We supply arc welding equipment to builders of welding cells, who set a robot beside a positioner and sell the cell as their own product.
We need a floor-standing six-axis arc welding robot, complete with wire supply and torch. The control cabinet and the welding source stand apart and are ours.

1. Volume: 1,000 a year.
2. Payload: 5 kg at the tool face, with its centre of mass up to 100 mm ahead of the face and 50 mm off its axis.
3. Reach: 1.44 m from the vertical axis to the wrist centre. With the torch pointing down, it must weld seams 700 to 1,200 mm above the floor and 1.0 to 1.2 m from that axis.
4. Swing: at least 150° either way from straight ahead.
5. Speed: 120°/s on the three main axes and 280°/s on the three wrist axes.
6. Accuracy: return to a taught point within 0.2 mm at full reach, from whichever side it comes.
7. Tool face: ISO 9409-1-40-4-M6.
8. Welding: 250 A at 60% duty with 1.2 mm wire from a 15 kg spool, EN ISO 544 S300, carried on the robot and changed without tools. Wire, feeder and torch are live and must be insulated from the arm.
9. A torch that strikes a fixture must give way and stop the robot.
10. Our cabinet drives 230 V servomotors, releases 24 V brakes and reads joint positions over RS-485. The arm must hold its pose when power is cut, and know its position after a year switched off.
11. Environment: spatter, fume and grinding dust. Electronics on the robot to IP54. No motor cables may hang where fixtures can catch them between floor and elbow.
12. The foot may cover 700 by 550 mm of floor. Customers move the robot whole with a 500 kg hoist, so it may weigh 450 kg at most.

# The design

**What the seams and the 5 kg ask of each axis**

The shoulder axis lies 150 mm ahead of the waist axis. The lower arm is 600 long. The wrist centre lies 720 ahead of the elbow axis and 120 above it. With the lower arm leaning 70°, reach is 150 + 600 × sin 70° + √(720² + 120²) = 1,444 mm.

Pointing down, the torch puts the wrist about 220 mm above the seam and 120 mm behind it. With the shoulder 975 mm above the floor, the whole seam window needs a lean of 2 to 42° and a forearm pitch of 19 to 63°, inside the ranges of ±70° and −65 to +70°. A 500 mm pedestal gives that. On the floor, the highest, farthest seam would need 1,326 of the 1,330 mm that the arm can stretch, which the linkage forbids.

The payload's centre lies 192 mm from the wrist centre: 5 × 9.81 × 0.192 = 9.4 N m on bend, and on roll when the wrist is bent. Its 50 mm offset puts 2.5 N m on turn.

At full lean the shoulder holds about 440 N m, as if 80 kg hung at the elbow (80 × 9.81 × 0.564). This is an estimate.

**Where the weight goes**

| Choice | Taken | Alternative, and why it loses |
|---|---|---|
| Elbow drive | Motor at the shoulder, with crank and rod | Motor at the elbow: its 7.2 kg alone adds 7.2 × 9.81 × 0.564 = 40 N m to the shoulder |
| Balance | Two tension springs | None: 440 N m exceeds the 340 rated. A counterweight on a 0.3 m lever needs about 95 kg to give the same help at full lean |
| Wrist motors | Behind the elbow | At the wrist: two of 1.5 kg add 21 N m to the elbow |
| Main gearing | Spur gears with adjustable centres | Bought precision reducers can't be reset from outside after wear, and the 1′ of lost motion that is usual for them makes 1,444 × 0.00029 = 0.42 mm at full reach. They are no sure cure for need 6 |
| Waist cable slack | A loop in the pedestal's column | A loop in the base: the oil chamber leaves no room for a 24 mm bundle |

Each spring has a rate of about 6.1 N/mm and is stretched 140 mm at full lean. On a 154 mm lever, two give 2 × 6.1 × 140 × 0.154 = 263 N m. About 180 N m is left for the motor.

**Torque from motor to joint**

| Axis | Motor | Ratio | Rated / peak, N m | Needed, N m (first three estimated) |
|---|---|---|---|---|
| Waist | 750 W | 155 | 340 / 800 | about 420 to reach 120°/s in 0.4 s |
| Shoulder | 1.1 kW | 100 | 340 / 900 | 180 holding, 380 starting |
| Elbow | 1.1 kW | 100 | 340 / 500 | about 135 holding |
| Roll | 200 W | 52 | 30 / 50 | 9.4 holding |
| Bend | 200 W | 50 | 24 / 30 | 9.4 holding |
| Turn | 200 W | 45 | 12 / 15 | 2.5 holding |

With one axis moving at a time, the waist motor runs fastest: 20 rpm × 155 = 3,100 rpm, against 4,000 allowed. The wrist's drives are coupled, though. With roll, bend and turn all at 280°/s in the worst directions, a pulley of 18 teeth, like the bend motor's, would ask 46.67 × ((1.5 + 1) × 10 + 1) × 60/18 = 4,044 rpm of the turn motor. Its pulley therefore has 20 teeth, which makes 4,044 × 18/20 = 3,640 rpm. The same size of belt suits both, with the turn motor 1.25 mm nearer its shaft. Every motor has a brake.

The waist turns on two taper roller bearings, back to back, with load centres 87 mm apart. An estimated 800 N m of tilt gives 800 / 0.087 = 9.2 kN on each. The shoulder and crank shafts also run in taper pairs.

The rod's lever shrinks as lower arm and forearm fold or straighten, so the controller keeps axes 2 and 3 within 65° of each other. There the rod carries 500 / (0.18 × cos 65°) = 6.6 kN. Its 34 × 3 tube has 292 mm² of section, so it sees 23 MPa.

**Play, and how it is closed**

Axes 1 to 3 share one first stage, 13 to 144 teeth, and one pinion shaft. That shaft's bearings sit in eccentric cups, turned and locked from outside. The motors shift in their seats, the wrist idlers stand on eccentrics, and the bevels have shims.

The shop has no machine that grinds flanks. No weight keeps the waist, roll, bend and turn wheels pressed to one flank, so these are hobbed last from tempered steel and escape the distortion of hardening. The other gears are case-hardened.

**Stops and collisions**

The waist's lug meets an 18 mm pin at about 171°. The pin stands in the base, 51 mm below the lug, and starts to fold at 355 MPa × 18³/6 / 51 × 0.192 m = 1,300 N m. Once it has bent far enough to lean on the cover, 35 mm below the lug, it takes 1,900 N m. It therefore stops the drive's 800 N m, bends in a run-on, and is then replaced.

The torch hangs on a sprung sensor that trips at 8 N m and opens the stop circuit. The payload puts 5 × 9.81 × 0.112 = 5.5 N m on it at rest.

**Pieces at 1,000 a year**

| Pieces | Material | Process, and what it asks |
|---|---|---|
| Base, base cover, stand, gear cases | Cast iron | Sand cast with 1.5° draft; seats machined |
| Lower arm, crank, tilt body | Ductile iron | Sand cast, machined |
| Case lids, elbow and wrist housings, rear hood | Aluminium A356 | Sand cast; saves weight, most usefully past the elbow |
| Pedestal, hatches, spool bracket | S235 | Laser cut, bent where needed |
| Forearm tube, rod, feeder bracket, hose arm | S355 | Turned, sawn and welded, or laser cut |
| Waist and roll shafts | C45 | Turned from hollow bar |
| Crank, rod and elbow pins, tool flange | 42CrMo4 | Turned |
| Waist, roll, bend and turn wheels | 42CrMo4 | Hobbed after tempering |
| Other gears | 16MnCr5 | Hobbed, or milled if bevel; case-hardened |
| Motor cover; spool shells | ABS | Injection moulded; thermoformed |

Motors, bearings, seals, belts, feeder, collision sensor, contact tip and sockets are bought.

**Keeping the weld current out of the arm**

The feeder stands on four phenolic feet, with collared bushes round its screws. The wire spool sits on an acetal hub, and a laminate handle separates the torch from its clamp. A hand knob frees the spool's cover, and a threaded ring on the hub frees the spool.

**One harness from the base to the elbow**

It drops into the column, hangs in a 1.37 m loop, rises through the hollow waist shaft and runs inside the lower arm. About 560 mm of the loop takes the twist: 170° / 0.56 m = 304° a metre, on cables for 360°. A board under the rear hood reads the resolvers and keeps the turn counts on a battery.

**Assembly and service**

Both gearboxes are built on the bench with their springs. The right one goes on the stand first, then the lower arm with the crank inside it, then the left one. The upper arm follows with its wrist. The harness goes in only once the arm is bolted to the pedestal, so the two ship together. Oil plugs, grease nipples and a hand hole in the column are reached from outside. The waist's lower cup ends 7 mm above the pedestal's top plate, so it is awkward to reset there.

**Verdict on the brief**

The model that follows still lacks three changes named in this table, and they hold up its release: the waist wheel's sprung ring, the cable covers and the moved eye bolts. The rod bearings and the collision sensor, treated below it, must be settled before release as well.

| Need | Verdict |
|---|---|
| 1 Volume | To be tested; processes are chosen for 1,000 |
| 2 Payload | Met on torque: 9.4 of 24 N m on bend, 2.5 of 12 on turn; still open at the collision sensor, which a hard start can trip |
| 3 Reach, seams | Met: 1,444 mm; whole window within the axis ranges |
| 4 Swing | Met: 170° either way |
| 5 Speed | Met, also when all three wrist axes run at full speed in the worst directions: 3,640 of 4,000 rpm on turn. That motor's 0.64 N m gives 0.64 × 45 = 29 N m before losses, above the 12 rated |
| 6 Accuracy | **Missed**: 0.02 mm of play at the waist wheel gives 0.02 × 1,444/168 = 0.17 mm at its tightest place, and about 0.3 mm where run-out opens the mesh. The waist wheel needs a narrow second ring of teeth, sprung against its own on the same pinion to take up the play; its preload, the added friction and the tooth width that it costs have to be worked out. The wrist gears' play must be measured too, at the wire's tip |
| 7 Tool face | Met: four M6 on a 40 mm circle, a 6 mm dowel hole and a 25 mm recess in a 50 mm face, as the standard asks |
| 8 Welding | Spool and tool-free change met; current and insulation to be tested |
| 9 Collision | To be tested |
| 10 Cabinet, power cut | Interfaces met: 230 V motor phases and 24 V brakes on the power socket, RS-485 on the signal socket; brake hold to be tested. At an estimated 90 µA, 2.6 Ah lasts about three years, to be tested |
| 11 Environment | Cables: partly missed. The harness is sheltered up to the elbow, but the shoulder and elbow motors' own cables run about 140 mm in the open beside the gear cases. Each gear case needs a cover over them, from grommet to motor. It will swing over the rear hood, which the motors' sockets clear by only 9 mm, so its shape and fixing have to be worked out round the plugs. IP54 to be tested |
| 12 Foot, mass | Foot and mass met: 620 × 460 mm; about 375 kg, an estimate until weighed. Lifting **missed**: the two eye bolts sit 188 mm ahead of the waist axis, so the robot may hang tilted. The eye bolts and their lugs must move over the centre of mass of one set lifting pose, to be worked out from the weighed pieces, and lifting must then be tested. A spreader beam must keep the slings upright, since the rings stand fore and aft and may not be pulled sideways |

Besides the three changes that the model lacks, these weak spots stay open. Until the waist's play is cured, approaching taught points from one side hides it, but reversals within a seam still show it. At the 65° fold and peak torque, each small rod bearing carries 3.3 kN, just over its static rating of 3.25 kN: the rod's eyes need bearings rated higher, or the controller a lower elbow peak near the fold. A full 5 kg tool in a hard waist start brings the collision sensor to about 7.3 of its 8 N m, and a hard shoulder start, to full speed in 0.3 s at full reach, trips it even alone, at about 11 N m, so either the sensor must trip higher, still under the wrist's ratings, or the buyer must agree to gentler starts with such a tool. The wire hose, torch cable and weld lead with its gas hose still hang outside; need 11 names only motor cables, so the buyer has to say whether that will do.

design.py (build123d, millimetres) builds the pieces and their assembly, and ends with product, the parts list, where each made piece names the folder of its shop programs. Part 1 of 6:

FILE: design.py
"""Six-axis arc welding robot on its pedestal: 5 kg payload, 1.44 m reach, parallel link, spur gearing."""

import math
from collections import defaultdict, namedtuple
from contextlib import contextmanager
from functools import cache

from build123d import *


# ======================================================================== Main sizes
# In every link x points forward and y to the robot's left.
PEDESTAL_H = 500
SHOULDER_X, SHOULDER_Z = 150, 475  # axis 2 from axis 1 and from the base face
LOWER_ARM = 600  # axis 2 to axis 3
ELBOW_RISE = 120  # axis 3 to axis 4
FOREARM = 720  # axis 3 to the wrist centre
FLANGE_X = 85  # wrist centre to the tool face
CRANK = 180  # crank, and rear lever of the upper arm
WAIST_ANGLE, SHOULDER_ANGLE, ELBOW_ANGLE = -26, -28, -11
WAIST_RANGE, SHOULDER_RANGE, ELBOW_RANGE = (-170, 170), (-70, 70), (-65, 70)
ROLL_RANGE, BEND_RANGE, TURN_RANGE = (-150, 150), (-115, 115), (-300, 300)

DRAFT, FORGE_DRAFT = 1.5, 8  # of castings and mouldings, and of forgings; degrees
LEAD_IN, PIN_LEAD_IN = 0.5, 0.3  # chamfer at seats and shaft ends, and at pin holes
EDGE_BREAK = 0.5  # chamfer on the pedestal's cut edges
SLOT_ROOM, DOWEL_POSITION = 0.5, 0.02  # either way, of a dowel in its slot; and the zone for the holes of a pair that has no slot
SNUG, TIGHT, DRIVEN = 0.01, 0.025, 0.05  # interference: small bearings and hubs; large bearings; what only its fit holds
PLAY, WIDE_PLAY = 0.04, 0.12  # clearance of a spigot, and of a large one that is milled or meets a milled seat
END_PLAY = 0.3  # of a shaft between two housings
SHIM_T = 0.5  # behind a taper bearing's cup; picked to give the preload
PRESSURE_ANGLE = 20
# Each mesh is closed, at the assembly, to 0.02 of play at its tightest place: by eccentrics, by shims behind the bevels, and by shifting the motors.
BACKLASH = 0.025  # in modules, taken off each tooth: room for growth in hardening, run-out and the place of the bores
DRILL_POINT, JIG_POINT = 140, 118
PITCH = {3: 0.5, 4: 0.7, 5: 0.8, 6: 1, 8: 1.25, 10: 1.5, 12: 1.75, 14: 1.5, 16: 2, 20: 1.5}  # M14 and M20 are fine
X, Y, Z = Vector(1, 0, 0), Vector(0, 1, 0), Vector(0, 0, 1)
SLOPE, FORGE_SLOPE = math.tan(math.radians(DRAFT)), math.tan(math.radians(FORGE_DRAFT))

# ======================================================================== Kinds of feature
Holes = namedtuple("Holes", "kind d depth out at through point", defaults=(DRILL_POINT,))  # at: the mouths; out: the way they face
Turned = namedtuple("Turned", "outer inner edge", defaults=((), LEAD_IN))  # (diameter, z) points, z rising
Gear = namedtuple("Gear", "module teeth shift z0 z1")
Bevel = namedtuple("Bevel", "module teeth mate shift face")  # apex at the origin, body toward -z
Key = namedtuple("Key", "width length shaft z")  # DIN 6885 A, on the +x side of its shaft
Groove = namedtuple("Groove", "d z width")  # for a circlip in a bore
Flats = namedtuple("Flats", "across end foot")  # for a spanner, along x, from the z of a free end


def tapped(d, depth, out, at, through=False):
    return Holes("tapped", d, depth, out, at, through)


def drilled(d, depth, out, at, through=True):
    return Holes("drilled", d, depth, out, at, through)


def reamed(d, depth, out, at, through=False):
    return Holes("reamed", d, depth, out, at, through)


def bored(d, depth, out, at, through=False):
    """An H7 seat with a flat floor and a lead-in."""
    return Holes("bored", d, depth, out, at, through)


def sunk(d, depth, out, at, through=False):
    """A counterbore, spot face or free opening."""
    return Holes("sunk", d, depth, out, at, through)


def cage_room(size, out, at, through=False):
    """Behind the cup of a taper bearing, whose back lies at that place."""
    return sunk(*ABUTMENTS[size], out, [at], through)


def countersunk(screw, depth, out, at):
    """A clearance hole for an ISO 10642 screw."""
    return Holes("countersunk", screw + 0.5, depth, out, at, True)


def zero_mark(out, at):
    """One of two marks that stand in line when an axis is at zero; the resolver does the rest"""
    return drilled(3, 1.5, out, [at], False)


def polar(r, angle, centre=(0, 0)):
    return centre[0] + r * math.cos(math.radians(angle)), centre[1] + r * math.sin(math.radians(angle))


def bolt_circle(d, count, start=0, centre=(0, 0)):
    return [polar(d / 2, start + 360 * k / count, centre) for k in range(count)]


def at_x(x, points):
    return [(x, y, z) for y, z in points]


def at_y(y, points):
    return [(x, y, z) for x, z in points]


def at_z(z, points):
    return [(x, y, z) for x, y in points]


def both_sides(*points):
    return [(x, side * y) for x, y in points for side in (1, -1)]


def radial(hole, d, depth, r, z, angles, **more):
    """Holes that point at the z axis from radius r."""
    return [hole(d, depth, Vector(*polar(1, a)), [(*polar(r, a), z)], **more) for a in angles]


def steps(z, *rest):
    """Diameters one after another from z: (diameter, where it ends)."""
    starts = [z, *(end for _, end in rest)]
    return [point for (d, end), start in zip(rest, starts) for point in ((d, start), (d, end))]


def corners(*points):
    """The circles of a polygon (x, y, corner radius), anticlockwise. A hollow corner has a negative radius."""
    circles = []
    for before, (x, y, r), after in zip(points[-1:] + points, points, points[1:] + points[:1]):
        a, b = (Vector(p[0] - x, p[1] - y).normalized() for p in (before, after))
        centre = Vector(x, y) + (a + b) * (r / abs(a.cross(b).Z))
        circles.append((centre.X, centre.Y, math.copysign(r, b.cross(a).Z)))
    return circles


def oblong(x0, x1, y0, y1, r):
    return corners((x0, y0, r), (x1, y0, r), (x1, y1, r), (x0, y1, r))


def inset(circles, by):
    return [(x, y, r - by) for x, y, r in circles]


def flipped(circles):
    return [(x, -y, r) for x, y, r in circles[::-1]]


def arcs_of(circles):
    """Start, middle and end of the arc that a band, laid anticlockwise, makes on each circle."""
    normals = [math.degrees(math.atan2(b[1] - a[1], b[0] - a[0]) - math.acos((a[2] - b[2]) / math.dist(a[:2], b[:2])))
               for a, b in zip(circles, circles[1:] + circles[:1])]
    arcs = []
    for (x, y, r), start, end in zip(circles, normals[-1:] + normals, normals):
        sweep = (end - start) % 360 if r > 0 else -((start - end) % 360)
        arcs.append([polar(r, start + sweep * part, (x, y)) for part in (0, 0.5, 1)])
    return arcs


def outline(circles, plane=Plane.XY):
    """The face inside that band."""
    with BuildSketch(plane) as sketch:
        if len(circles) == 1:
            with Locations(circles[0][:2]):
                Circle(circles[0][2])
        else:
            arcs = arcs_of(circles)
            with BuildLine():
                for arc, following in zip(arcs, arcs[1:] + arcs[:1]):
                    ThreePointArc(*arc)
                    Line(arc[2], following[0])
            make_face()
    return sketch.sketch.face()


def side_plane(y):
    """Sketches on it are in (x, z); it faces -y."""
    return Plane.XZ.offset(-y)


def pad(circles, plane, height, edge=0, slope=SLOPE):
    """A drafted body that rises from the plane, with its far edge rounded."""
    top = plane.offset(height)
    with BuildPart() as body:
        loft([outline(circles, plane), outline(inset(circles, slope * abs(height)), top)], ruled=True)
        if edge:
            fillet([e for e in body.edges() if abs(top.to_local_coords(e @ 0.5).Z) < 1e-4], edge)
    return body.part


def double_pad(circles, half, edge=0):
    """Drafted to both sides from y = 0."""
    return [pad(circles, Plane.XZ, side * half, edge) for side in (1, -1)]


def boss(d, height, foot=3):
    """A drafted round boss on z = 0 with a fillet at its foot."""
    root = d / 2 + SLOPE * height
    with BuildPart() as body:
        with BuildSketch(Plane.XZ) as section:
            Polygon((0, -1), (root + foot + 1, -1), (root + foot + 1, -0.2), (root, 0), (d / 2, height), (0, height), align=None)
            fillet(section.vertices().sort_by_distance((root, 0, 0))[0], foot)
        revolve(axis=Axis.Z)
    return body.part


def limb(rows, plane):
    """A smooth body through rows (station, low, high, half width, corner radius), drafted from its middle."""
    sections = []
    for station, low, high, half, r in rows:
        lean = SLOPE * half
        with BuildSketch(plane.offset(station)) as section:
            Polygon((low, 0), (low + lean, -half), (high - lean, -half), (high, 0), (high - lean, half), (low + lean, half), align=None)
            fillet([v for v in section.vertices() if abs(v.Y) > 1], r)
        sections.append(section.sketch.face())
    with BuildPart() as body:
        loft(sections)
    return body.part


def contour(shape):
    """Half the section of a turned piece as (radius, z) points, its square outer corners chamfered."""
    inner = list(shape.inner) or [(0, shape.outer[0][1]), (0, shape.outer[-1][1])]
    ring = [Vector(d / 2, z) for d, z in list(shape.outer) + inner[::-1]]
    points = []
    for before, corner, after in zip(ring[-1:] + ring, ring, ring[1:] + ring[:1]):
        a, b = before - corner, after - corner
        if shape.edge and corner.X and min(a.length, b.length) > 0.3 and b.normalized().cross(a.normalized()).Z > 0.98:
            size = min(shape.edge, 0.4 * a.length, 0.4 * b.length)
            points += [corner + a.normalized() * size, corner + b.normalized() * size]
        else:
            points.append(corner)
    return [(p.X, p.Y) for p in points]


def half_section(points):
    """The face through (radius, z) points; a third number rounds that corner."""
    with BuildSketch(Plane.XZ) as section:
        with BuildLine():
            Polyline(*[p[:2] for p in points], close=True)
        make_face()
        for r, z, size in (p for p in points if len(p) == 3):
            fillet(section.vertices().sort_by_distance((r, z, 0))[0], size)
    return section.sketch.face()


def turn(shape):
    revolve(half_section(contour(shape)), Axis.Z)


def pilot(holes):
    """Diameter and full depth of the drill that starts a hole."""
    if holes.kind == "tapped":
        return holes.d - PITCH[holes.d], holes.depth + (0 if holes.through else 3 * PITCH[holes.d])
    if holes.kind == "reamed":
        return round(holes.d - 0.2, 1), holes.depth + (0 if holes.through else 0.5 if holes.point == JIG_POINT else 1)
    return holes.d, holes.depth


HEAD_SUNK = 0.3  # a countersunk head under the face


def sink_diameter(holes):
    return round(2.24 * (holes.d - 0.5) + 2 * HEAD_SUNK, 2)


def drill(*tables):
    """Cuts the holes into the piece that is being built."""
    for holes in tables:
        r, (core, deep) = holes.d / 2, pilot(holes)
        mouth = {"bored": LEAD_IN, "reamed": PIN_LEAD_IN, "countersunk": sink_diameter(holes) / 2 - r}.get(holes.kind, 0)
        pointed = not holes.through and holes.kind in ("tapped", "drilled", "reamed")
        points = [(0, 0), (r + mouth, 0), *([(r, -mouth)] if mouth else []), (r, -holes.depth)]
        if deep > holes.depth:
            points += [(core / 2, -holes.depth), (core / 2, -deep)]
        points.append((0, -deep - pointed * core / 2 / math.tan(math.radians(holes.point / 2))))
        cutter = Solid.revolve(half_section(points), 360, Axis.Z)
        with Locations(*[Plane(p, z_dir=holes.out).location * Rot(0, 0, 37) for p in holes.at]):
            add(cutter, mode=Mode.SUBTRACT)


def dowel_slot(d, at, other):
    """The circles of a slot for one of two dowels. It points at the other's hole, so their distance may stray"""
    toward = math.degrees(math.atan2(other[1] - at[1], other[0] - at[0]))
    return [(*polar(way * SLOT_ROOM, toward, at), (d + PLAY / 2) / 2) for way in (1, -1)]


def cut_dowel_slot(slot, z, depth):
    """Cuts it, with its lead-in, into a joint face that looks to -z."""
    joint = Plane.XY.offset(z)
    extrude(outline(slot, joint), depth, dir=Z, mode=Mode.SUBTRACT)
    add(pad(inset(slot, -PIN_LEAD_IN), joint, PIN_LEAD_IN, slope=1), mode=Mode.SUBTRACT)


def tip_diameter(gear):
    return gear.module * (gear.teeth + 2 + 2 * gear.shift)


def centres(a, b):
    return a.module * (a.teeth + b.teeth) / 2


def flank(module, teeth, shift, r):
    """Half the angle, in degrees, that an involute tooth takes up at radius r."""
    alpha, pitch_r = math.radians(PRESSURE_ANGLE), module * teeth / 2
    roll = math.acos(min(1, pitch_r * math.cos(alpha) / r))
    thickness = module * (math.pi / 2 + 2 * shift * math.tan(alpha) - BACKLASH)
    return math.degrees(thickness / (2 * pitch_r) + math.tan(alpha) - alpha - math.tan(roll) + roll)


def cut_teeth(gear):
    """Cuts spur teeth into the blank that is being built; a tooth stands on +x."""
    tip = tip_diameter(gear) / 2
    root = tip - 2.25 * gear.module
    foot = max(root, gear.module * gear.teeth / 2 * math.cos(math.radians(PRESSURE_ANGLE)))
    side = [(r, flank(*gear[:3], r)) for r in (foot, (foot + tip) / 2, tip + 0.05)]
    edges = []
    for k in range(gear.teeth):
        here, there = 360 * k / gear.teeth, 360 * (k + 1) / gear.teeth
        rise, fall = ([polar(r, here + way * a) for r, a in side] for way in (-1, 1))
        floor = [fall[0], polar(foot, there - side[0][1])]
        if foot > root:
            floor[1:1] = [polar(root, here + side[0][1]), polar(root, there - side[0][1])]
        edges += [Edge.make_three_point_arc(*rise), Edge.make_line(rise[2], fall[2]), Edge.make_three_point_arc(*fall[::-1])]
        edges += [Edge.make_line(a, b) for a, b in zip(floor, floor[1:])]
    gaps = Face(Wire.make_circle(tip + 1), [Wire(edges)])
    extrude(Plane.XY.offset(gear.z0) * gaps, gear.z1 - gear.z0, dir=Z, mode=Mode.SUBTRACT)


BEVEL_SAG = 0.1  # of the gap's floor
BEVEL_ADDENDUM, BEVEL_DEDENDUM = 0.8, 1.0  # stub teeth, in modules, so that an end mill passes the gaps


def bevel_point(gear, height, across=0, scale=1):
    """A point of the back cone, so high over the pitch circle; scale draws it toward the apex."""
    cone = math.atan2(gear.teeth, gear.mate)
    return Vector(gear.module * gear.teeth / 2 + height * math.cos(cone), across, -gear.module * gear.mate / 2 + height * math.sin(cone)) * scale


def bevel_toe(gear):
    return 1 - 2 * gear.face / (gear.module * math.hypot(gear.teeth, gear.mate))


def bevel_crown(gear):
    """The blank's (diameter, z) points from under the heel, over the tips, to under the toe."""
    tip, under = gear.module * (BEVEL_ADDENDUM + gear.shift), gear.module * (gear.shift - BEVEL_DEDENDUM) - 0.3
    points = [bevel_point(gear, h, 0, s) for h, s in ((under, 1), (tip, 1), (tip, bevel_toe(gear)), (under, bevel_toe(gear)))]
    return [(2 * p.X, p.Z) for p in points]


def bevel_gap(gear):
    """One side of a tooth gap at the heel as (height, half width): root, foot, middle and top of the flank."""
    teeth = gear.teeth * math.hypot(gear.teeth, gear.mate) / gear.mate
    pitch_r = gear.module * teeth / 2
    root, top = pitch_r + gear.module * (gear.shift - BEVEL_DEDENDUM), pitch_r + gear.module * (gear.shift + BEVEL_ADDENDUM) + 0.4
    foot = max(root + 0.2, pitch_r * math.cos(math.radians(PRESSURE_ANGLE)))
    side = [polar(r, 180 / teeth - flank(gear.module, teeth, gear.shift, r), (-pitch_r, 0)) for r in (foot, (foot + top) / 2, top)]
    return [(root - pitch_r, side[0][1]), *side]


def cut_bevel_teeth(gear):
    """Cuts straight bevel teeth; a tooth stands on +x."""
    ends = []
    for scale in (1.04, bevel_toe(gear) - 0.03):
        left, right = ([bevel_point(gear, h, way * w, scale) for h, w in bevel_gap(gear)] for way in (1, -1))
        floor = bevel_point(gear, bevel_gap(gear)[0][0] - BEVEL_SAG, 0, scale)
        ends.append(Wire([Edge.make_three_point_arc(right[0], floor, left[0]), Edge.make_line(*left[:2]), Edge.make_three_point_arc(*left[1:]),
                          Edge.make_line(left[3], right[3]), Edge.make_three_point_arc(*right[:0:-1]), Edge.make_line(right[1], right[0])]))
    with PolarLocations(0, gear.teeth, 180 / gear.teeth):
        add(Solid.make_loft(ends, ruled=True), mode=Mode.SUBTRACT)


def key_floor(key):
    return key.shaft / 2 - 0.6 * key.width


def key_roof(key):
    return key.shaft / 2 + 0.45 * key.width


def cut_keyseat(key):
    with BuildSketch(Plane.YZ.offset(key_floor(key))) as slot:
        with Locations((0, key.z)):
            SlotOverall(key.length, key.width, rotation=90)
    extrude(slot.sketch, key.width, mode=Mode.SUBTRACT)


def cut_keyway(key):
    with Locations((key_roof(key) / 2, 0, key.z)):
        Box(key_roof(key), key.width, 4 * key.length, mode=Mode.SUBTRACT)


def cut_flats(flats):
    with Locations(*at_z((flats.end + flats.foot) / 2, both_sides((0, flats.across)))):
        Box(2 * flats.across, flats.across, abs(flats.end - flats.foot), mode=Mode.SUBTRACT)


def bent_strip(points, thickness, radius, plane):
    """The section of a bent sheet; points run anticlockwise along its outside."""
    path = [Vector(p) for p in points]
    inward = [Z.cross((b - a).normalized()) * thickness for a, b in zip(path, path[1:])]
    inside = [path[0] + inward[0], *(p + a + b for p, a, b in zip(path[1:], inward, inward[1:])), path[-1] + inward[-1]]
    with BuildSketch(plane) as section:
        with BuildLine():
            FilletPolyline(*path, radius=radius + thickness)
            FilletPolyline(*inside, radius=radius)
            Line(path[0], inside[0])
            Line(path[-1], inside[-1])
        make_face()
    return section.sketch


# ======================================================================== Standard parts and bought units
BALL_BEARINGS = {"61900": (10, 22, 6), "3200": (10, 30, 14), "61903": (17, 30, 7), "6003": (17, 35, 10), "6004": (20, 42, 12), "6204": (20, 47, 14),
                 "3805": (25, 37, 10), "61905": (25, 42, 9), "61806": (30, 42, 7), "61809": (45, 58, 7), "61812": (60, 78, 10), "61816": (80, 100, 10),
                 "61820": (100, 125, 13)}  # bore, outside, width
# All are sealed and greased for life, the pinion shafts' too: the waist's upper one lies above the oil.
DOUBLE_ROW = ("3200", "3805")
TAPER_BEARINGS = {"32005": (25, 47, 15), "32916": (80, 110, 20), "32920": (100, 140, 25)}
ABUTMENTS = {"32005": (40, 3), "32916": (102, 4), "32920": (132, 5)}  # bore of the cup's shoulder, and the room behind the cup for the cage
CAGE_PROUD = {"32916": 2, "32920": 2.5}  # of the cup's back
SEALS = [(25, 35, 4), (30, 42, 7), (80, 100, 7), (90, 110, 12), (120, 140, 7.5)]  # DIN 3760
CAP_HEADS = {3: (5.5, 2.5), 4: (7, 3), 5: (8.5, 4), 6: (10, 5), 8: (13, 6), 10: (16, 8), 12: (18, 10)}  # across, key
BUTTON_HEADS = {3: (5.7, 2), 4: (7.6, 2.5), 5: (9.5, 3), 6: (10.5, 4), 8: (14, 5)}
STUD_L = {3: 4, 5: 7, 6: 7}  # of a standoff
CLINCH_HOLE = 6.4
LOCK_NUTS = {"KM5": (25, 1.5, 38, 7), "KM11": (55, 2, 75, 11)}  # DIN 981: thread, pitch, across, width

# Servomotors with resolver and brake: the flange face is z = 0 and the shaft points to -z. Ratings and frames
Motor = namedtuple("Motor", "side length flange circle screw spigot shaft reach bore")
WAIST_MOTOR = Motor(80, 140, 8, 90, 6, 70, 19, 9, 10)
ARM_MOTOR = Motor(120, 155, 10, 130, 8, 95, 19, 24, 10)
ROLL_MOTOR = Motor(60, 125, 7, 70, 5, 50, 14, 15, 8)
WRIST_MOTOR = Motor(60, 125, 7, 70, 5, 50, 8, 42, 0)
SPIGOT_H, SPIGOT_ROOM = 3, 0.8  # a motor shifts in its seat, to set its pinion's play
MOTOR_KEY = Key(3, 36, WRIST_MOTOR.shaft, -22.5)
SHANK_L = 14  # of a pinion in a motor's shaft
SHANK_PIN = 3  # its cross pin: diameter, and distance from the shaft's end
SOCKET_APART = 26
SOCKET_L = 10


def socket_of(motor):
    """Distance from the axis and from the flange of the mouths of a motor's two sockets."""
    return (82, motor.length - 62) if motor == ARM_MOTOR else (motor.side / 2 + 11, motor.length - 40)


def hex_socket(z, across, depth):
    with BuildSketch(Plane.XY.offset(z)) as hexagon:
        RegularPolygon(across / 2, 6, major_radius=False)
    extrude(hexagon.sketch, -depth, mode=Mode.SUBTRACT)


def shank(d, length):
    return [(0, -length), (0.4 * d, -length), (d / 2, 0.1 * d - length)]


@cache
def make_cap_screw(d, length):
    head, key = CAP_HEADS[d]
    with BuildPart() as screw:
        revolve(half_section([*shank(d, length), (d / 2, 0), (head / 2, 0), (head / 2, 0.9 * d), (head / 2 - 0.1 * d, d), (0, d)]), Axis.Z)
        hex_socket(d, key, 0.55 * d)
    return screw.part


@cache
def make_button_screw(d, length):
    head, key = BUTTON_HEADS[d]
    with BuildPart() as screw:
        revolve(half_section([*shank(d, length), (d / 2, 0), (head / 2, 0), (0.45 * head, 0.3 * d, 0.4 * d), (0.38 * d, 0.55 * d), (0, 0.55 * d)]), Axis.Z)
        hex_socket(0.55 * d, key, 0.35 * d)
    return screw.part


@cache
def make_flat_screw(d, length):
    with BuildPart() as screw:
        revolve(half_section([*shank(d, length), (d / 2, -0.62 * d), (1.12 * d, 0), (0, 0)]), Axis.Z)
        hex_socket(0, BUTTON_HEADS[d][1], 0.4 * d)
    return screw.part


@cache
def make_set_screw(d, length):
    with BuildPart() as screw:
        revolve(half_section([*shank(d, length), (d / 2, 0), (0, 0)]), Axis.Z)
        hex_socket(0, d / 2, 0.4 * length)
    return screw.part


@cache
def make_dog_point_screw():
    with BuildPart() as screw:
        turn(Turned(steps(-4 - DOG_L, (DOG_D - SNUG, -4), (4, 0)), edge=0.2))
        hex_socket(0, 2, 2)
    return screw.part


@cache
def make_hexagon_bolt(d, length):
    with BuildPart() as bolt:
        revolve(half_section([*shank(d, length), (d / 2, 0), (0, 0)]), Axis.Z)
        with BuildSketch():
            RegularPolygon(0.75 * d, 6, major_radius=False)
        extrude(amount=0.625 * d)
    return bolt.part


@cache
def make_ring(bore, outside, length):
    """A washer, bush or spacer sleeve."""
    with BuildPart() as ring:
        turn(Turned(steps(0, (outside, length)), steps(0, (bore, length)), 0))
    return ring.part


@cache
def make_clinch_nut():
    """M5; the shank points to -z."""
    with BuildPart() as nut:
        turn(Turned(steps(-0.9, (CLINCH_HOLE, 0), (8.7, 2)), steps(-0.9, (5, 2)), 0))
    return nut.part


@cache
def make_grommet(hole, bore, panel):
    """The panel's outer face is z = 0."""
    with BuildPart() as grommet:
        turn(Turned(steps(-panel - 2, (hole + 5, -panel), (hole, 0), (hole + 5, 2)), steps(-panel - 2, (bore, 2))))
    return grommet.part


@cache
def make_circlip():
    with BuildPart() as clip:
        with BuildSketch():
            add(outline([(-0.3, 0, 6.3), (5.2, 0, 3.4)]))
            Circle(4.8, mode=Mode.SUBTRACT)
            Rectangle(10, 1, align=(Align.MIN, Align.CENTER), mode=Mode.SUBTRACT)
        extrude(amount=1)
    return clip.part


@cache
def make_dowel(d, length):
    with BuildPart() as pin:
        turn(Turned(steps(0, (d, length)), edge=0.3))
    return pin.part


@cache
def make_spring_pin(d, length):
    """As it sits in its hole; free, it is 0.2 larger."""
    with BuildPart() as pin:
        turn(Turned(steps(0, (d, length)), steps(0, (d / 2, length)), 0.2))
    return pin.part


@cache
def make_key(width, length):
    with BuildPart() as key:
        with BuildSketch(Plane.YZ):
            SlotOverall(length, width, rotation=90)
        extrude(amount=width)
    return key.part


@cache
def make_standoff(d, length):
    """Hexagonal, with a stud below and a tapped hole above."""
    with BuildPart() as post:
        with BuildSketch():
            RegularPolygon(d, 6, major_radius=False)
        extrude(amount=length)
        revolve(half_section([*shank(d, STUD_L[d]), (d / 2, 0), (0, 0)]), Axis.Z)
        drill(sunk(d, 2.5 * d, Z, [(0, 0, length)]))
    return post.part


CLIP_T, CLIP_W, CLIP_TAB = 1.5, 15, 7


def clip_centre(d):
    return d / 2 + CLIP_T + CLIP_TAB, 0, d / 2 + CLIP_T


@cache
def make_cable_clip(d):
    """DIN 3016: the screw is at the origin, and the cable runs along y."""
    x, _, r = clip_centre(d)
    with BuildPart() as clip:
        with BuildSketch(Plane.XZ):
            Polygon((-CLIP_TAB, 0), (x, 0), (x, 2 * CLIP_T), (-CLIP_TAB, 2 * CLIP_T), align=None)
            with Locations((x, r)):
                Circle(r)
                Circle(d / 2, mode=Mode.SUBTRACT)
        extrude(amount=CLIP_W / 2, both=True)
        drill(drilled(6.4, 2 * CLIP_T, -Z, [(0, 0, 0)]))
    return clip.part


@cache
def make_lock_nut(size):
    thread, _, across, width = LOCK_NUTS[size]
    with BuildPart() as nut:
        turn(Turned([(across - 6, 0), (across, 2), (across, width)], steps(0, (thread, width))))
        with PolarLocations(across / 2, 4):
            Box(4, 5, 3 * width, mode=Mode.SUBTRACT)
    return nut.part


@cache
def make_ball_bearing(size, ring):
    """The outer ring is drawn with the balls and seals."""
    bore, outside, width = BALL_BEARINGS[size]
    land, lip = bore + 0.3 * (outside - bore), bore + 0.72 * (outside - bore)
    raceway = [(land, 0.25 * width), (land - 0.1 * (outside - bore), width / 2), (land, 0.75 * width)]
    with BuildPart() as bearing:
        if ring == "inner":
            turn(Turned([(land, 0), *raceway, (land, width)], steps(0, (bore, width)), 0.3))
        else:
            balls = [(d + 0.1, z) for d, z in [(land, 0.5), *raceway, (land, width - 0.5)]]
            turn(Turned(steps(0, (outside, width)), [*steps(0, (lip, 0.5)), *balls, *steps(width - 0.5, (lip, width))], 0.3))
    return bearing.part


@cache
def make_taper_bearing(size, ring):
    """The cup's back is z = 0; the cone, drawn with its rollers and their cage, has its back at the full width."""
    bore, outside, width = TAPER_BEARINGS[size]
    across = lambda part: bore + part * (outside - bore)
    with BuildPart() as bearing:
        if ring == "outer":
            turn(Turned(steps(0, (outside, 0.8 * width)), [(across(0.66), 0), (across(0.9), 0.8 * width)]))
        else:
            rollers = [(across(0.28), 0.1 * width), (across(0.69) - 0.08, 0.1 * width), (across(0.87) - 0.08, 0.7 * width), (across(0.5), 0.82 * width)]
            turn(Turned([(across(0.28), 0), *rollers, (across(0.5), width)], steps(0, (bore, width)), 0.3))
            if size in CAGE_PROUD:
                turn(Turned(*(steps(-CAGE_PROUD[size], (across(part), 0.2 * width)) for part in (0.58, 0.38)), 0))
    return bearing.part


@cache
def make_seal(shaft, outside, width):
    """The open side faces +z."""
    r, room = shaft / 2, (outside - shaft) / 2
    section = [(0.22, 0), (0.93, 0), (1, 0.1), (1, 1), (0.72, 1), (0.72, 0.3), (0.34, 0.3), (0.38, 0.9), (0.2, 0.95), (0, 0.75), (0, 0.68), (0.2, 0.3)]
    with BuildPart() as seal:
        revolve(half_section([(r + a * room, b * width) for a, b in section]), Axis.Z)
    return seal.part


@cache
def make_o_ring(bore, cord):
    with BuildPart() as ring:
        Torus((bore + cord) / 2, cord / 2)
    return ring.part


@cache
def make_end_cap(d, width):
    """A rubber-covered steel cap, closed at the top."""
    with BuildPart() as cap:
        turn(Turned(steps(0, (d, width)), steps(0, (d - 4, width - 1.5), (0, width))))
    return cap.part


def rotor_steps(motor, gap=0):
    """Shaft, magnets, brake disc and resolver."""
    parts = [(motor.shaft, 0.14), (0.45 * motor.side, 0.55), (motor.shaft, 0.66), (0.6 * motor.side, 0.69), (motor.shaft, 0.8), (0.3 * motor.side, 0.9)]
    return [(d + 2 * gap, round(part * motor.length) + (gap if k % 2 else -gap)) for k, (d, part) in enumerate(parts)]


@cache
def make_motor(motor):
    screws = bolt_circle(motor.circle, 4, 45)
    socket_r, socket_z = socket_of(motor)
    half = motor.side / 2
    with BuildPart() as case:
        if motor == ARM_MOTOR:  # round, with a seam at the brake and a domed cap over the resolver
            extrude(outline(oblong(-half, half, -half, half, 22)), motor.flange, dir=Z)
            r = half - 2
            revolve(half_section([(0, 0), (r - 3, 0), (r - 3, 24), (r - 1, 26), (r - 1, 88), (r - 3, 89), (r - 3, 91), (r - 1, 92), (r - 1, 118),
                                  (r - 3, 119), (r, 121), (r, motor.length - 4, 16), (20, motor.length), (0, motor.length)]), Axis.Z)
        else:
            extrude(outline(oblong(-half, half, -half, half, motor.screw + 1)), motor.length, dir=Z)
            chamfer(case.edges().group_by(Axis.Z)[-1], 2)
            for x, y in screws:  # a flute in each corner for the screw and its key
                extrude(outline([(x, y, motor.screw + 1), (2 * x, 2 * y, 4 * motor.screw)], Plane.XY.offset(motor.flange)), motor.length, dir=Z, mode=Mode.SUBTRACT)
        turn(Turned(steps(-SPIGOT_H, (motor.spigot - PLAY, 1))))
        extrude(outline(oblong(half - 16, socket_r + 11, -23, 23, 4) if motor == ARM_MOTOR else oblong(half - 1, socket_r + 10, -18, 18, 3),
                        Plane.XY.offset(socket_z + SOCKET_L)), 28, dir=Z)
        with Locations(*at_z(socket_z + SOCKET_L / 2, both_sides((socket_r, socket_apart(motor) / 2)))):
            Cylinder(7, SOCKET_L)
        drill(drilled(motor.screw + 0.6, motor.flange, Z, at_z(motor.flange, screws)))
        revolve(half_section(contour(Turned(steps(-SPIGOT_H, *rotor_steps(motor, 0.05)), edge=0))), Axis.Z, mode=Mode.SUBTRACT)
    return case.part


def socket_apart(motor):
    return SOCKET_APART if motor == ARM_MOTOR else SOCKET_APART - 6


@cache
def make_rotor(motor):
    with BuildPart() as rotor:
        turn(Turned(steps(-motor.reach, *rotor_steps(motor))))
        if motor.bore:
            drill(bored(motor.bore, SHANK_L + 1, -Z, [(0, 0, -motor.reach)]),
                  drilled(SHANK_PIN, motor.shaft, X, [(motor.shaft / 2, 0, SHANK_PIN - motor.reach)]))
        else:
            cut_keyseat(MOTOR_KEY)
    return rotor.part


# ======================================================================== Pedestal
PLATE = oblong(-340, 280, -230, 230, 8)
FOOT_T, TOP_T = 20, 19.8  # the top is ground from plate of 20 before it is stitch-welded, not after
ANCHORS = both_sides((240, 192), (-300, 192))  # for M20 floor anchors
ANCHOR_D = 22
COLUMN_X, COLUMN_L, COLUMN_W, COLUMN_T, COLUMN_BEND = -10, 420, 310, 6, 8
COLUMN_H = PEDESTAL_H - FOOT_T - TOP_T
COLUMN_PATH = [(COLUMN_L / 2, COLUMN_T - COLUMN_W / 2), (COLUMN_L / 2, COLUMN_W / 2), (-COLUMN_L / 2, COLUMN_W / 2)]
FRONT_FOOT, REAR_FEET = (245, 0), both_sides((-160, 190))
FEET = [FRONT_FOOT, *REAR_FEET]
SLEEVE_D, SLEEVE_SUNK = 25, 3.5
PLATE_CLAMPS = both_sides((-150, 120), (150, 120))  # these holes, inside the column, clamp the plates on the mill
FOOT_PLATE_HOLES = [drilled(6.5, FOOT_T, Z, at_z(FOOT_T, PLATE_CLAMPS)),
                    drilled(ANCHOR_D, FOOT_T, Z, at_z(FOOT_T, [*ANCHORS, (COLUMN_X, 0)]))]  # the middle one vents the column
LOOP_OPENING, GUARD_T, GUARD_LIP = [(-70, 40, 90), (0, 40, 90)], 2, 8  # the harness hangs through it into the column; a rubber channel guards its edge
HAND_HOLE_AT, COLUMN_HATCH, COLUMN_HATCH_T = (0, 320), oblong(-100, 100, -100, 100, 24), 2  # in the column's back
COLUMN_HATCH_SCREWS = bolt_circle(230, 4, 45)
HAND_HOLE = drilled(180, COLUMN_T, X, at_x(COLUMN_L / 2, [HAND_HOLE_AT]))
HAND_HOLE_THREADS = tapped(5, COLUMN_T, X, [(COLUMN_L / 2, HAND_HOLE_AT[0] + y, HAND_HOLE_AT[1] + z) for y, z in COLUMN_HATCH_SCREWS], True)
COLUMN_HATCH_HOLES = [drilled(5.5, COLUMN_HATCH_T, Z, at_z(COLUMN_HATCH_T, COLUMN_HATCH_SCREWS))]
TOP_PLATE_HOLES = [drilled(6.5, TOP_T, Z, at_z(TOP_T, PLATE_CLAMPS)),
                   bored(SLEEVE_D, SLEEVE_SUNK, Z, at_z(TOP_T, REAR_FEET)), tapped(16, TOP_T, Z, at_z(TOP_T, FEET), True)]


@cache
def make_foot_plate():
    with BuildPart() as plate:
        extrude(outline(PLATE), FOOT_T, dir=Z)
        chamfer(plate.edges().filter_by(Axis.Z, reverse=True), EDGE_BREAK)
        drill(*FOOT_PLATE_HOLES)
    return plate.part


@cache
def make_column_half():
    with BuildPart() as half:
        extrude(bent_strip(COLUMN_PATH, COLUMN_T, COLUMN_BEND, Plane.XY), COLUMN_H, dir=Z)
        chamfer(half.edges().filter_by(Axis.Z).sort_by_distance(COLUMN_PATH[-1])[0], EDGE_BREAK)  # the welds cover the other cut edges
    return half.part


@cache
def make_rear_column_half():
    with BuildPart() as half:
        add(make_column_half())
        drill(HAND_HOLE, HAND_HOLE_THREADS)
    return half.part


@cache
def make_column_hatch():
    with BuildPart() as hatch:
        extrude(outline(COLUMN_HATCH), COLUMN_HATCH_T, dir=Z)
        drill(*COLUMN_HATCH_HOLES)
    return hatch.part


@cache
def make_edge_guard():
    with BuildPart() as guard:
        extrude(outline(inset(LOOP_OPENING, -GUARD_LIP), Plane.XY.offset(-GUARD_T)), TOP_T + 2 * GUARD_T, dir=Z)
        extrude(outline(inset(LOOP_OPENING, GUARD_T), Plane.XY.offset(-GUARD_T)), TOP_T + 2 * GUARD_T, dir=Z, mode=Mode.SUBTRACT)
        fillet(guard.edges(Select.LAST).filter_by(Axis.Z, reverse=True), 2 * GUARD_T)
        add(make_top_plate(), mode=Mode.SUBTRACT)
    return guard.part


@cache
def make_top_plate():
    with BuildPart() as plate:
        extrude(outline(PLATE), TOP_T, dir=Z)
        chamfer(plate.edges().filter_by(Axis.Z, reverse=True), EDGE_BREAK)
        extrude(outline(LOOP_OPENING), TOP_T, dir=Z, mode=Mode.SUBTRACT)
        drill(*TOP_PLATE_HOLES)
    return plate.part


# ======================================================================== Gearing that axes 1 to 3 share
MOTOR_PINION = Gear(1, 13, 0.4, -19, -3)  # z = 0 is the end of the motor's shaft
FIRST_WHEEL = Gear(1, 144, -0.4, 47, 61)  # z as on the pinion shaft
MAIN_PINION = Gear(2, 12, 0.4, 14, 46)
JOURNAL_D, JOURNAL_SEAT, JOURNAL_L = BALL_BEARINGS["6204"]
PINION_SHAFT_L = 79
FIRST_KEY = Key(6, 16, JOURNAL_D, 55)
FIRST_CENTRES = centres(MOTOR_PINION, FIRST_WHEEL)
PINION_SHAFT = Turned(steps(0, (JOURNAL_D + SNUG, MAIN_PINION.z0), (tip_diameter(MAIN_PINION), MAIN_PINION.z1), (JOURNAL_D + SNUG, PINION_SHAFT_L)))
FIRST_WHEEL_BLANK = Turned(steps(MAIN_PINION.z1, (34, FIRST_WHEEL.z0), (tip_diameter(FIRST_WHEEL), FIRST_WHEEL.z1), (34, PINION_SHAFT_L - JOURNAL_L)),
                           steps(MAIN_PINION.z1, (JOURNAL_D - TIGHT, PINION_SHAFT_L - JOURNAL_L)))  # shrunk on: the fit relieves the key
# Both bearings of a pinion shaft sit in eccentric cups, which are turned alike by their slots and locked by their nuts: 0.15 of play either way.
CUP_D, CUP_FLOOR, CUP_H, CUP_THROW = 53, 4, 17, 0.2  # the cup's back is z = 0, and its bore lies toward +x
STEM_D, STEM_L, STEM_SLOT = 12, 15, 2
O_RING_CORD = 2
ECCENTRIC_CUP = Turned(steps(-STEM_L, (STEM_D, 0), (CUP_D - PLAY / 2, CUP_H)), steps(-STEM_L, (0, CUP_FLOOR - 1), (40, CUP_H)))
CUP_HOLES = [bored(JOURNAL_SEAT, CUP_H - CUP_FLOOR, Z, [(CUP_THROW, 0, CUP_H)])]


def ring_recess(bore, below, out, at):
    """For an O-ring that lies on a floor so far below the mouth."""
    return sunk(bore + 2.5 * O_RING_CORD, below + 0.8 * O_RING_CORD, out, at)


def cup_seat(centre, mouth, floor, back):
    """Seat, O-ring recess and stem hole for an eccentric cup, from the z of its mouth, of its floor and of the face under its nut."""
    out, at = Z * math.copysign(1, mouth - floor), [(*centre, mouth)]
    return [bored(CUP_D, abs(mouth - floor), out, at), ring_recess(STEM_D, abs(mouth - floor), out, at), drilled(STEM_D + 0.2, abs(mouth - back), out, at)]


def shank_pinion(gear, motor):
    """Blank and cross hole of a pinion whose shank is pinned in a motor's shaft. It goes in chilled, which spares the motor's bearings."""
    neck = round(tip_diameter(gear) - 4.5 * gear.module - 0.05, 1)
    return (Turned(steps(gear.z0, (tip_diameter(gear), gear.z1), (neck, 0), (motor.bore + SNUG, SHANK_L)), edge=0.3),
            [reamed(SHANK_PIN, motor.bore + 2, X, [(motor.bore / 2 + 1, 0, SHANK_PIN)], True)])


MOTOR_PINION_BLANK, MOTOR_PINION_HOLES = shank_pinion(MOTOR_PINION, ARM_MOTOR)


@cache
def make_motor_pinion():
    with BuildPart() as pinion:
        turn(MOTOR_PINION_BLANK)
        drill(*MOTOR_PINION_HOLES)
        cut_teeth(MOTOR_PINION)
    return pinion.part


@cache
def make_pinion_shaft():
    with BuildPart() as shaft:
        turn(PINION_SHAFT)
        cut_keyseat(FIRST_KEY)
        cut_teeth(MAIN_PINION)
    return shaft.part


@cache
def make_eccentric_cup():
    with BuildPart() as cup:
        turn(ECCENTRIC_CUP)
        drill(*CUP_HOLES)
        with Locations((0, 0, -STEM_L)):
            Box(2 * STEM_D, STEM_SLOT, 2 * STEM_SLOT, mode=Mode.SUBTRACT)
    return cup.part


@cache
def make_first_wheel():
    with BuildPart() as wheel:
        turn(FIRST_WHEEL_BLANK)
        cut_keyway(FIRST_KEY)
        cut_teeth(FIRST_WHEEL)
    return wheel.part


# ======================================================================== Base and axis 1 (z = 0 is the base face)
WAIST_WHEEL = Gear(2, 168, -0.4, 61, 89)
WAIST_PINION_X = -centres(WAIST_WHEEL, MAIN_PINION)
WAIST_MOTOR_X = WAIST_PINION_X - FIRST_CENTRES
WAIST_PINION_TOP = 105
WAIST_CUP_AT = (WAIST_PINION_X, -CUP_THROW)
LOW_CUP, HIGH_CUP = (WAIST_PINION_TOP - PINION_SHAFT_L - CUP_FLOOR, 16), (WAIST_PINION_TOP + END_PLAY + CUP_FLOOR, 115)  # z of each cup's back, and of its nut
WAIST_MOTOR_Z = 71
SKIRT_Z, FLOOR_Z, OIL_Z, FOOT_H, BASE_H, COVER_Z, DOME_Z = 20, 28, 35, 42, 88, 96, 133
WAIST_BORE, WAIST_SEAT, WAIST_WIDTH = TAPER_BEARINGS["32920"]
WAIST_LOW, WAIST_HIGH = 61, 100  # backs of the two outer rings: back to back, their load centres are 87 apart
BASE_HUB_TOP, COVER_HUB_LOW = 65, 95
WAIST_SHOULDER, WAIST_CAGE = ABUTMENTS["32920"]
# The upper bearing lies above the oil. A duct through a rib brings grease in over its rollers, and a sealing ring under the cup keeps it there
WAIST_NIPPLE, GREASE_RING_T = (0, -134, 122.5), 0.5
GREASE_RING_Z = WAIST_HIGH - GREASE_RING_T
WAIST_SEAL = SEALS[-1][0]
LOW_CONE, HIGH_CONE = WAIST_LOW - WAIST_WIDTH, WAIST_HIGH + WAIST_WIDTH  # their backs
RING_LOW, RING_TOP, STAND_Z = 26, 39, 136
WAIST_FLANGE_Z, WAIST_WEB_Z, WAIST_TOP = 77, 85, 141
WAIST_PILOT, CABLE_BORE = 112, 64
BASE_OUTLINE = [(0, 0, 212), (-162, 198, -30), (-315, 140, 30), (-315, -140, 30), (-162, -198, -30)]
COVER_OUTLINE = inset(BASE_OUTLINE, SLOPE * (BASE_H - FLOOR_Z))
OIL_CHAMBER = [(0, 0, 202), (-201, 108, -24), (-300, 59, 25), (-300, -59, 25), (-201, -108, -24)]
CABLE_WELL = [(-319, 111, 15), (-232, 111, 15), (-232, 143, 15), (-319, 143, 15)]  # dry, one on each side
ENTRY_D, ENTRIES = 40, {"left well": ((-275, 120), 21), "right": ((-255, -125), 13)}  # the cover shuts the wells; each bundle passes a slit grommet
COVER_SCREWS = [polar(196, a) for a in (-100, -60, -20, 20, 60, 100)] + both_sides((-183, 93), (-298, 87))
COVER_DOWELS = both_sides(polar(196, 80))
COVER_SLOT = dowel_slot(8, *COVER_DOWELS)
BASE_CLAMPS = COVER_DOWELS + COVER_SCREWS[2:4] + COVER_SCREWS[-2:]  # these holes go right through
STOP_PIN_X, STOP_PIN_D, STOP_BOSS_Z, STOP_PIN_TOP = 192, 18, 104, 162  # mild: it holds the drive, and bends at 1900 N m to take up a run-on
STOP_FOOT_L, STOP_LOCK_Z = 38, 70  # it drops in from above, and a set screw holds it
HOOD_LUGS = both_sides((-198, 135))
PLATE_SCREWS, HOOD_SCREWS = both_sides((-314, 30)), both_sides((-316, 90))
FLOOR_CLIP = (-92, 73)  # holds the harness under the floor
BASE_PLUG, PLUG_D = polar(158, 140), 14  # the filler
SIDE_PLUGS = at_y(-211, [(0, 43), (0, 74)])  # drain, and level: 3 under the motor's seat, so the cover's holes lie above the oil
WHEEL_SCREWS, WHEEL_DOWELS = bolt_circle(134, 8), bolt_circle(134, 2, 22.5)
STAND_SCREWS, STAND_DOWELS, RING_SCREWS = bolt_circle(82, 8, 22.5), bolt_circle(82, 2), bolt_circle(82, 6)
MOTOR_POCKET, MOTOR_POCKET_WALL = oblong(WAIST_MOTOR_X - 43, WAIST_MOTOR_X + 43, -43, 43, 9), 6


def motor_seat(motor, face, wall, centre, blind=0):
    """Spigot seat, shaft hole, O-ring recess and threads for a motor on a face that looks to +z; under oil the threads are blind, so deep."""
    middle = [(*centre, face)]
    return [ring_recess(motor.spigot + O_RING_CORD, 0, Z, middle),
            sunk(motor.spigot + SPIGOT_ROOM, SPIGOT_H + 0.5, Z, middle), sunk(motor.shaft + 6, wall, Z, middle, True),
            tapped(motor.screw, blind or wall, Z, at_z(face, bolt_circle(motor.circle, 4, 45, centre)), not blind)]


BASE_HOLES = [
    sunk(34, 2, Z, at_z(FOOT_H + 2, FEET)), drilled(17.5, FOOT_H, -Z, at_z(0, FEET)), bored(SLEEVE_D, 9, -Z, at_z(0, REAR_FEET)),
    bored(WAIST_SEAT, WAIST_LOW - FLOOR_Z, -Z, [(0, 0, FLOOR_Z)]), sunk(WAIST_SHOULDER, BASE_HUB_TOP - WAIST_LOW, -Z, [(0, 0, WAIST_LOW)], True),
    *cup_seat(WAIST_CUP_AT, OIL_Z + 5, *LOW_CUP), sunk(25, 1, -Z, [(*WAIST_CUP_AT, LOW_CUP[1] - 1)]),
    tapped(8, 20, Z, at_z(BASE_H, COVER_SCREWS)), reamed(8, 12, Z, at_z(BASE_H, COVER_DOWELS)), tapped(6, 12, -Z, [(*FLOOR_CLIP, FLOOR_Z)]),
    drilled(6.5, BASE_H - FLOOR_Z, -Z, at_z(FLOOR_Z, BASE_CLAMPS)), reamed(STOP_PIN_D, STOP_FOOT_L, Z, [(STOP_PIN_X, 0, BASE_H)]),
]
BASE_SIDE_HOLES = [tapped(PLUG_D, 13, -Y, [Vector(p) - Y for p in SIDE_PLUGS], True), tapped(6, 12, X, [(BASE_OUTLINE[0][2], 0, STOP_LOCK_Z)], True)]
BASE_COVER_HOLES = [
    bored(WAIST_SEAT, DOME_Z - GREASE_RING_Z, Z, [(0, 0, DOME_Z)]), sunk(WAIST_SHOULDER, GREASE_RING_Z - COVER_HUB_LOW, Z, [(0, 0, GREASE_RING_Z)], True),
    *cup_seat(WAIST_CUP_AT, BASE_H + 4, *HIGH_CUP), sunk(25, 1, Z, [(*WAIST_CUP_AT, HIGH_CUP[1] + 1)]), zero_mark(Z, (0, -112, DOME_Z)),
    *motor_seat(WAIST_MOTOR, WAIST_MOTOR_Z, 10, (WAIST_MOTOR_X, 0)),
    drilled(8.4, COVER_Z - BASE_H, -Z, at_z(BASE_H, COVER_SCREWS)), reamed(8, COVER_Z - BASE_H, -Z, at_z(BASE_H, COVER_DOWELS[1:]), True),
    drilled(STOP_PIN_D + 0.5, STOP_BOSS_Z - BASE_H, Z, [(STOP_PIN_X, 0, STOP_BOSS_Z)]),
    tapped(6, COVER_Z - BASE_H, Z, at_z(COVER_Z, HOOD_LUGS + PLATE_SCREWS), True), tapped(PLUG_D, 16, Z, [(*BASE_PLUG, 109)], True),
    sunk(ENTRY_D, COVER_Z - BASE_H, Z, at_z(COVER_Z, [at for at, _ in ENTRIES.values()]), True),
]
GREASE_DUCT = [tapped(6, 9, -Y, [Vector(WAIST_NIPPLE) - Y])._replace(point=JIG_POINT), drilled(5, 2 - WAIST_NIPPLE[1] - WAIST_SEAT / 2, -Y, [WAIST_NIPPLE])]
WAIST_SHAFT = Turned(steps(RING_TOP + SHIM_T, (WAIST_BORE + SNUG, WAIST_LOW + WAIST_CAGE + 1), (156, WAIST_FLANGE_Z),
                           (WAIST_PILOT - PLAY, WAIST_HIGH - WAIST_CAGE - 2), (WAIST_BORE + TIGHT, DOME_Z)) + steps(DOME_Z + 2, (WAIST_BORE - WIDE_PLAY, WAIST_TOP)),
                     [(CABLE_BORE + 4, RING_TOP + SHIM_T), *steps(RING_TOP + 5, (CABLE_BORE, WAIST_TOP))], 1)
WAIST_SHAFT_HOLES = [tapped(8, 10, Z, at_z(WAIST_FLANGE_Z, WHEEL_SCREWS), True), reamed(8, 10, Z, at_z(WAIST_FLANGE_Z, WHEEL_DOWELS), True),
                     tapped(10, 20, Z, at_z(WAIST_TOP, STAND_SCREWS)), reamed(8, 12, Z, at_z(WAIST_TOP, STAND_DOWELS)),
                     tapped(6, 14, -Z, at_z(RING_TOP + SHIM_T, RING_SCREWS))]
# The seals run on two rings: the stand presses one on the upper cone, and screws draw the other against the lower cone
SEAL_RING = Turned(steps(HIGH_CONE, (WAIST_SEAL, STAND_Z)), steps(HIGH_CONE, (WAIST_BORE, STAND_Z)), 1)

PRELOAD_RING = Turned(steps(RING_LOW, (WAIST_SEAL, LOW_CONE), (WAIST_BORE - PLAY, RING_TOP)), [(CABLE_BORE + 6, RING_LOW), *steps(LOW_CONE, (CABLE_BORE, RING_TOP))], 1)
PRELOAD_RING_HOLES = [drilled(6.6, RING_TOP - RING_LOW, Z, at_z(RING_TOP, RING_SCREWS))]
WAIST_RIM_R = 153
WAIST_WHEEL_HOLES = [bored(WAIST_PILOT, 8, -Z, [(0, 0, WAIST_FLANGE_Z)], True), drilled(9, 8, -Z, at_z(WAIST_FLANGE_Z, WHEEL_SCREWS)),
                     reamed(8, 8, -Z, at_z(WAIST_FLANGE_Z, WHEEL_DOWELS), True), drilled(8, 8, Z, at_z(WAIST_WEB_Z, bolt_circle(260, 6)))]  # the last let the oil drain
STOP_PIN = Turned(steps(BASE_H - STOP_FOOT_L, (STOP_PIN_D - PLAY, STOP_PIN_TOP)), edge=0.3)


@cache
def base_casting():
    parting = Plane.XY.offset(FLOOR_Z)
    feet = [[(*FRONT_FOOT, 28), (195, 0, 30)]] + [[(x, y, 35), (x + 20, 0.8 * y, 35)] for x, y in REAR_FEET]
    with BuildPart() as base:
        add(pad(BASE_OUTLINE, parting, BASE_H - FLOOR_Z))
        add(pad(BASE_OUTLINE, parting, SKIRT_Z - FLOOR_Z))
        add(pad(inset(BASE_OUTLINE, 8), Plane.XY.offset(SKIRT_Z), FLOOR_Z - SKIRT_Z, 2), mode=Mode.SUBTRACT)
        for foot in feet:
            add([pad(foot, parting, FOOT_H + 1 - FLOOR_Z, 5), pad(foot, parting, -FLOOR_Z)])
        add(pad(OIL_CHAMBER, Plane.XY.offset(BASE_H), OIL_Z - BASE_H, 5), mode=Mode.SUBTRACT)
        for well in (CABLE_WELL, flipped(CABLE_WELL)):
            add(pad(well, Plane.XY.offset(BASE_H), FLOOR_Z - BASE_H), mode=Mode.SUBTRACT)
        with Locations(*at_z(OIL_Z, COVER_SCREWS[:-2] + COVER_DOWELS)):
            add(boss(19, BASE_H - OIL_Z))
        add(pad([(STOP_PIN_X, 0, 18)], parting, BASE_H - FLOOR_Z))
        for x, y in COVER_SCREWS[-2:]:
            add(pad([(x, y, 11)], parting, BASE_H - FLOOR_Z))
        with Locations((0, 0, OIL_Z)):
            add(boss(162, BASE_HUB_TOP - OIL_Z, 5))
        with Locations((*FLOOR_CLIP, OIL_Z)):
            add(boss(18, 15))
        with Locations((WAIST_PINION_X, 0, OIL_Z)):
            add(boss(66, 5))
        add(pad([(WAIST_PINION_X, 0, 34)], parting, LOW_CUP[1] - 1 - FLOOR_Z, 4))
    return base.part


@cache
def make_base():
    with BuildPart() as base:
        add(base_casting())
        drill(*BASE_HOLES, *BASE_SIDE_HOLES)
    return base.part


@cache
def pinion_boss():
    return pad([(WAIST_PINION_X, 0, 33)], Plane.XY.offset(BASE_H + 4), HIGH_CUP[1] - 3 - BASE_H, 4)


@cache
def base_cover_casting():
    joint = Plane.XY.offset(BASE_H)
    with BuildPart() as cover:
        add(pad(COVER_OUTLINE, joint, COVER_Z - BASE_H, 4))
        revolve(half_section([(0, BASE_H + 1), (188, BASE_H + 1), (181, 103, 6), (136, 106, 12), (121, DOME_Z, 10), (0, DOME_Z)]), Axis.Z)
        add(pad(oblong(-11, 11, WAIST_NIPPLE[1] - 20 * SLOPE, -108, 5), Plane.XY.offset(WAIST_NIPPLE[2] - 20), 28, 3))
        revolve(half_section([(0, BASE_H), (178, BASE_H), (176, 95, 4), (129, 98, 10), (116, DOME_Z - 8, 6), (83, DOME_Z - 8, 6),
                              (81, COVER_HUB_LOW), (0, COVER_HUB_LOW)]), Axis.Z, mode=Mode.SUBTRACT)
        add(pad([(0, -82, 8), (0, -120, 8)], Plane.XY.offset(DOME_Z - 7), -12, 4))
        add(pinion_boss())
        add(pad([(WAIST_PINION_X, 0, 28)], joint, 4), mode=Mode.SUBTRACT)
        add(pad([(STOP_PIN_X, 0, 15)], joint, STOP_BOSS_Z - BASE_H))
        add(pad([(*BASE_PLUG, 14)], joint.offset(12), 9))
        add(pad(inset(MOTOR_POCKET, -MOTOR_POCKET_WALL), joint, WAIST_MOTOR_Z - 10 - BASE_H, 5))
    return cover.part


@cache
def make_base_cover():
    with BuildPart() as cover:
        add(base_cover_casting())
        extrude(outline(MOTOR_POCKET, Plane.XY.offset(WAIST_MOTOR_Z)), 30, dir=Z, mode=Mode.SUBTRACT)
        drill(*BASE_COVER_HOLES, *GREASE_DUCT)
        cut_dowel_slot(COVER_SLOT, BASE_H, COVER_Z - BASE_H)
    return cover.part


@cache
def make_grease_ring():
    """Its rim is clamped under the cup; it is dished round the cage, and its lip runs on the cone. The cup's back is z = 0."""
    t, lip, floor = GREASE_RING_T, WAIST_BORE + 6, -WAIST_CAGE - GREASE_RING_T
    with BuildPart() as ring:
        turn(Turned(steps(floor, (WAIST_SHOULDER - 1, -t), (WAIST_SEAT - WIDE_PLAY, 0)), steps(floor, (lip, floor + t), (WAIST_SHOULDER - 1 - 2 * t, 0)), 0))
        turn(Turned(steps(floor, (lip + 2 * t, 0)), steps(floor, (lip, 0)), 0))
    return ring.part


@cache
def make_waist_shaft():
    with BuildPart() as shaft:
        turn(WAIST_SHAFT)
        drill(*WAIST_SHAFT_HOLES)
    return shaft.part


@cache
def make_seal_ring():
    with BuildPart() as ring:
        turn(SEAL_RING)
    return ring.part


@cache
def make_preload_ring():
    with BuildPart() as ring:
        turn(PRELOAD_RING)
        drill(*PRELOAD_RING_HOLES)
    return ring.part


def waist_rim(web, face):
    """The forged inside of the rim, from the web to a face."""
    return [(WAIST_RIM_R, web, 4), (WAIST_RIM_R + FORGE_SLOPE * abs(face - web), face)]


@cache
def make_waist_wheel():
    low, high, tip = WAIST_WHEEL.z0, WAIST_WHEEL.z1, tip_diameter(WAIST_WHEEL) / 2
    with BuildPart() as wheel:
        revolve(half_section([(0, WAIST_FLANGE_Z), *waist_rim(WAIST_FLANGE_Z, low), (tip, low), (tip, high), *waist_rim(WAIST_WEB_Z, high)[::-1], (0, WAIST_WEB_Z)]), Axis.Z)
        drill(*WAIST_WHEEL_HOLES)
        cut_teeth(WAIST_WHEEL)
    return wheel.part


@cache
def make_stop_pin():
    with BuildPart() as pin:
        turn(STOP_PIN)
    return pin.part


# Rear hood, connector plate and measurement board
HOOD = oblong(-342, -206, -165, 165, 26)
HOOD_NOTCH, HOOD_NOTCH_TOP = [(WAIST_PINION_X, 0, 35)], HIGH_CUP[1] + 3  # over the pinion's boss
HOOD_TOP, HOOD_WALL, HOOD_ROOF, HOOD_LUG_H = 224, 4, 6, 11  # the wall thickens toward the roof, from which it is fed
HOOD_SPOT_D, HOOD_SPOT = 12, 2  # spot faces under the screws' heads
HOOD_LUG_TOP = COVER_Z + HOOD_LUG_H
HOOD_WINDOW = oblong(-124, 124, COVER_Z - 12, 205, 10)
# A sponge strip runs round the hood's whole edge: on the cover's milled seat, over the boss, and round the window on a land that is milled from behind
GASKET_W, GASKET_T, GASKET_GAP = 5, 3, 2
HOOD_RIM = COVER_Z + GASKET_GAP
HOOD_LAND = corners((-136, COVER_Z - 12, 1), (136, COVER_Z - 12, 1), (136, 211, 24), (-136, 211, 24))
PANEL_X, PANEL_W, PANEL_T, PANEL_FLANGE, PANEL_BEND = -331, 280, 3, 26, 3
HOOD_CEILING = HOOD_TOP - HOOD_ROOF
LAND_X = PANEL_X - GASKET_GAP
HOOD_SHIM = 2  # picked to suit the cast roof, so that the strip is squeezed evenly
PANEL_TOP = HOOD_CEILING - HOOD_SHIM
PANEL_PATH = [(PANEL_X + PANEL_FLANGE, PANEL_TOP), (PANEL_X, PANEL_TOP), (PANEL_X, COVER_Z), (PANEL_X + PANEL_FLANGE, COVER_Z)]
SOCKETS = {"Power socket": ((95, 178), 40), "Signal socket": ((-100, 121), 23), "Feeder socket": ((100, 125), 17)}  # (y, z) and size
BOARD_AT, BOARD_L, BOARD_W, BOARD_T, BOARD_POST = (-87, 174), 100, 66, 1.6, 10
BOARD_SCREWS = both_sides((46, 29), (-46, 29))
BATTERY_AT, EARTH_AT = (0, 170), (55, 160)


def socket_screws(name):
    centre, size = SOCKETS[name]
    return bolt_circle(size + 14, 2, 45, centre)


REAR_HOOD_HOLES = [drilled(6.6, HOOD_LUG_H - GASKET_GAP, -Z, at_z(HOOD_RIM, HOOD_LUGS)), drilled(5.5, HOOD_ROOF, Z, at_z(HOOD_TOP, HOOD_SCREWS)),
                   sunk(HOOD_SPOT_D, HOOD_SPOT, Z, at_z(HOOD_LUG_TOP, HOOD_LUGS)), sunk(HOOD_SPOT_D, HOOD_SPOT, Z, at_z(HOOD_TOP, HOOD_SCREWS))]
PANEL_CUTOUTS = [*(drilled(size + 0.5, PANEL_T, -X, at_x(PANEL_X, [centre])) for centre, size in SOCKETS.values()),
                 drilled(6.6, PANEL_T, -Z, at_z(COVER_Z, PLATE_SCREWS)), drilled(12, PANEL_T, Z, at_z(PANEL_TOP, PLATE_SCREWS))]  # screws and key pass the last
PANEL_FIXINGS = [drilled(CLINCH_HOLE, PANEL_T, Z, at_z(PANEL_TOP, HOOD_SCREWS)), drilled(CLINCH_HOLE, PANEL_T, -X, at_x(PANEL_X, [EARTH_AT])),
                 tapped(3, PANEL_T, -X, at_x(PANEL_X, [p for name in SOCKETS for p in socket_screws(name)]
                                            + [(BOARD_AT[0] + y, BOARD_AT[1] + z) for y, z in BOARD_SCREWS]
                                            + [(BATTERY_AT[0], BATTERY_AT[1] + z) for z in (-34, 34)]), True)]
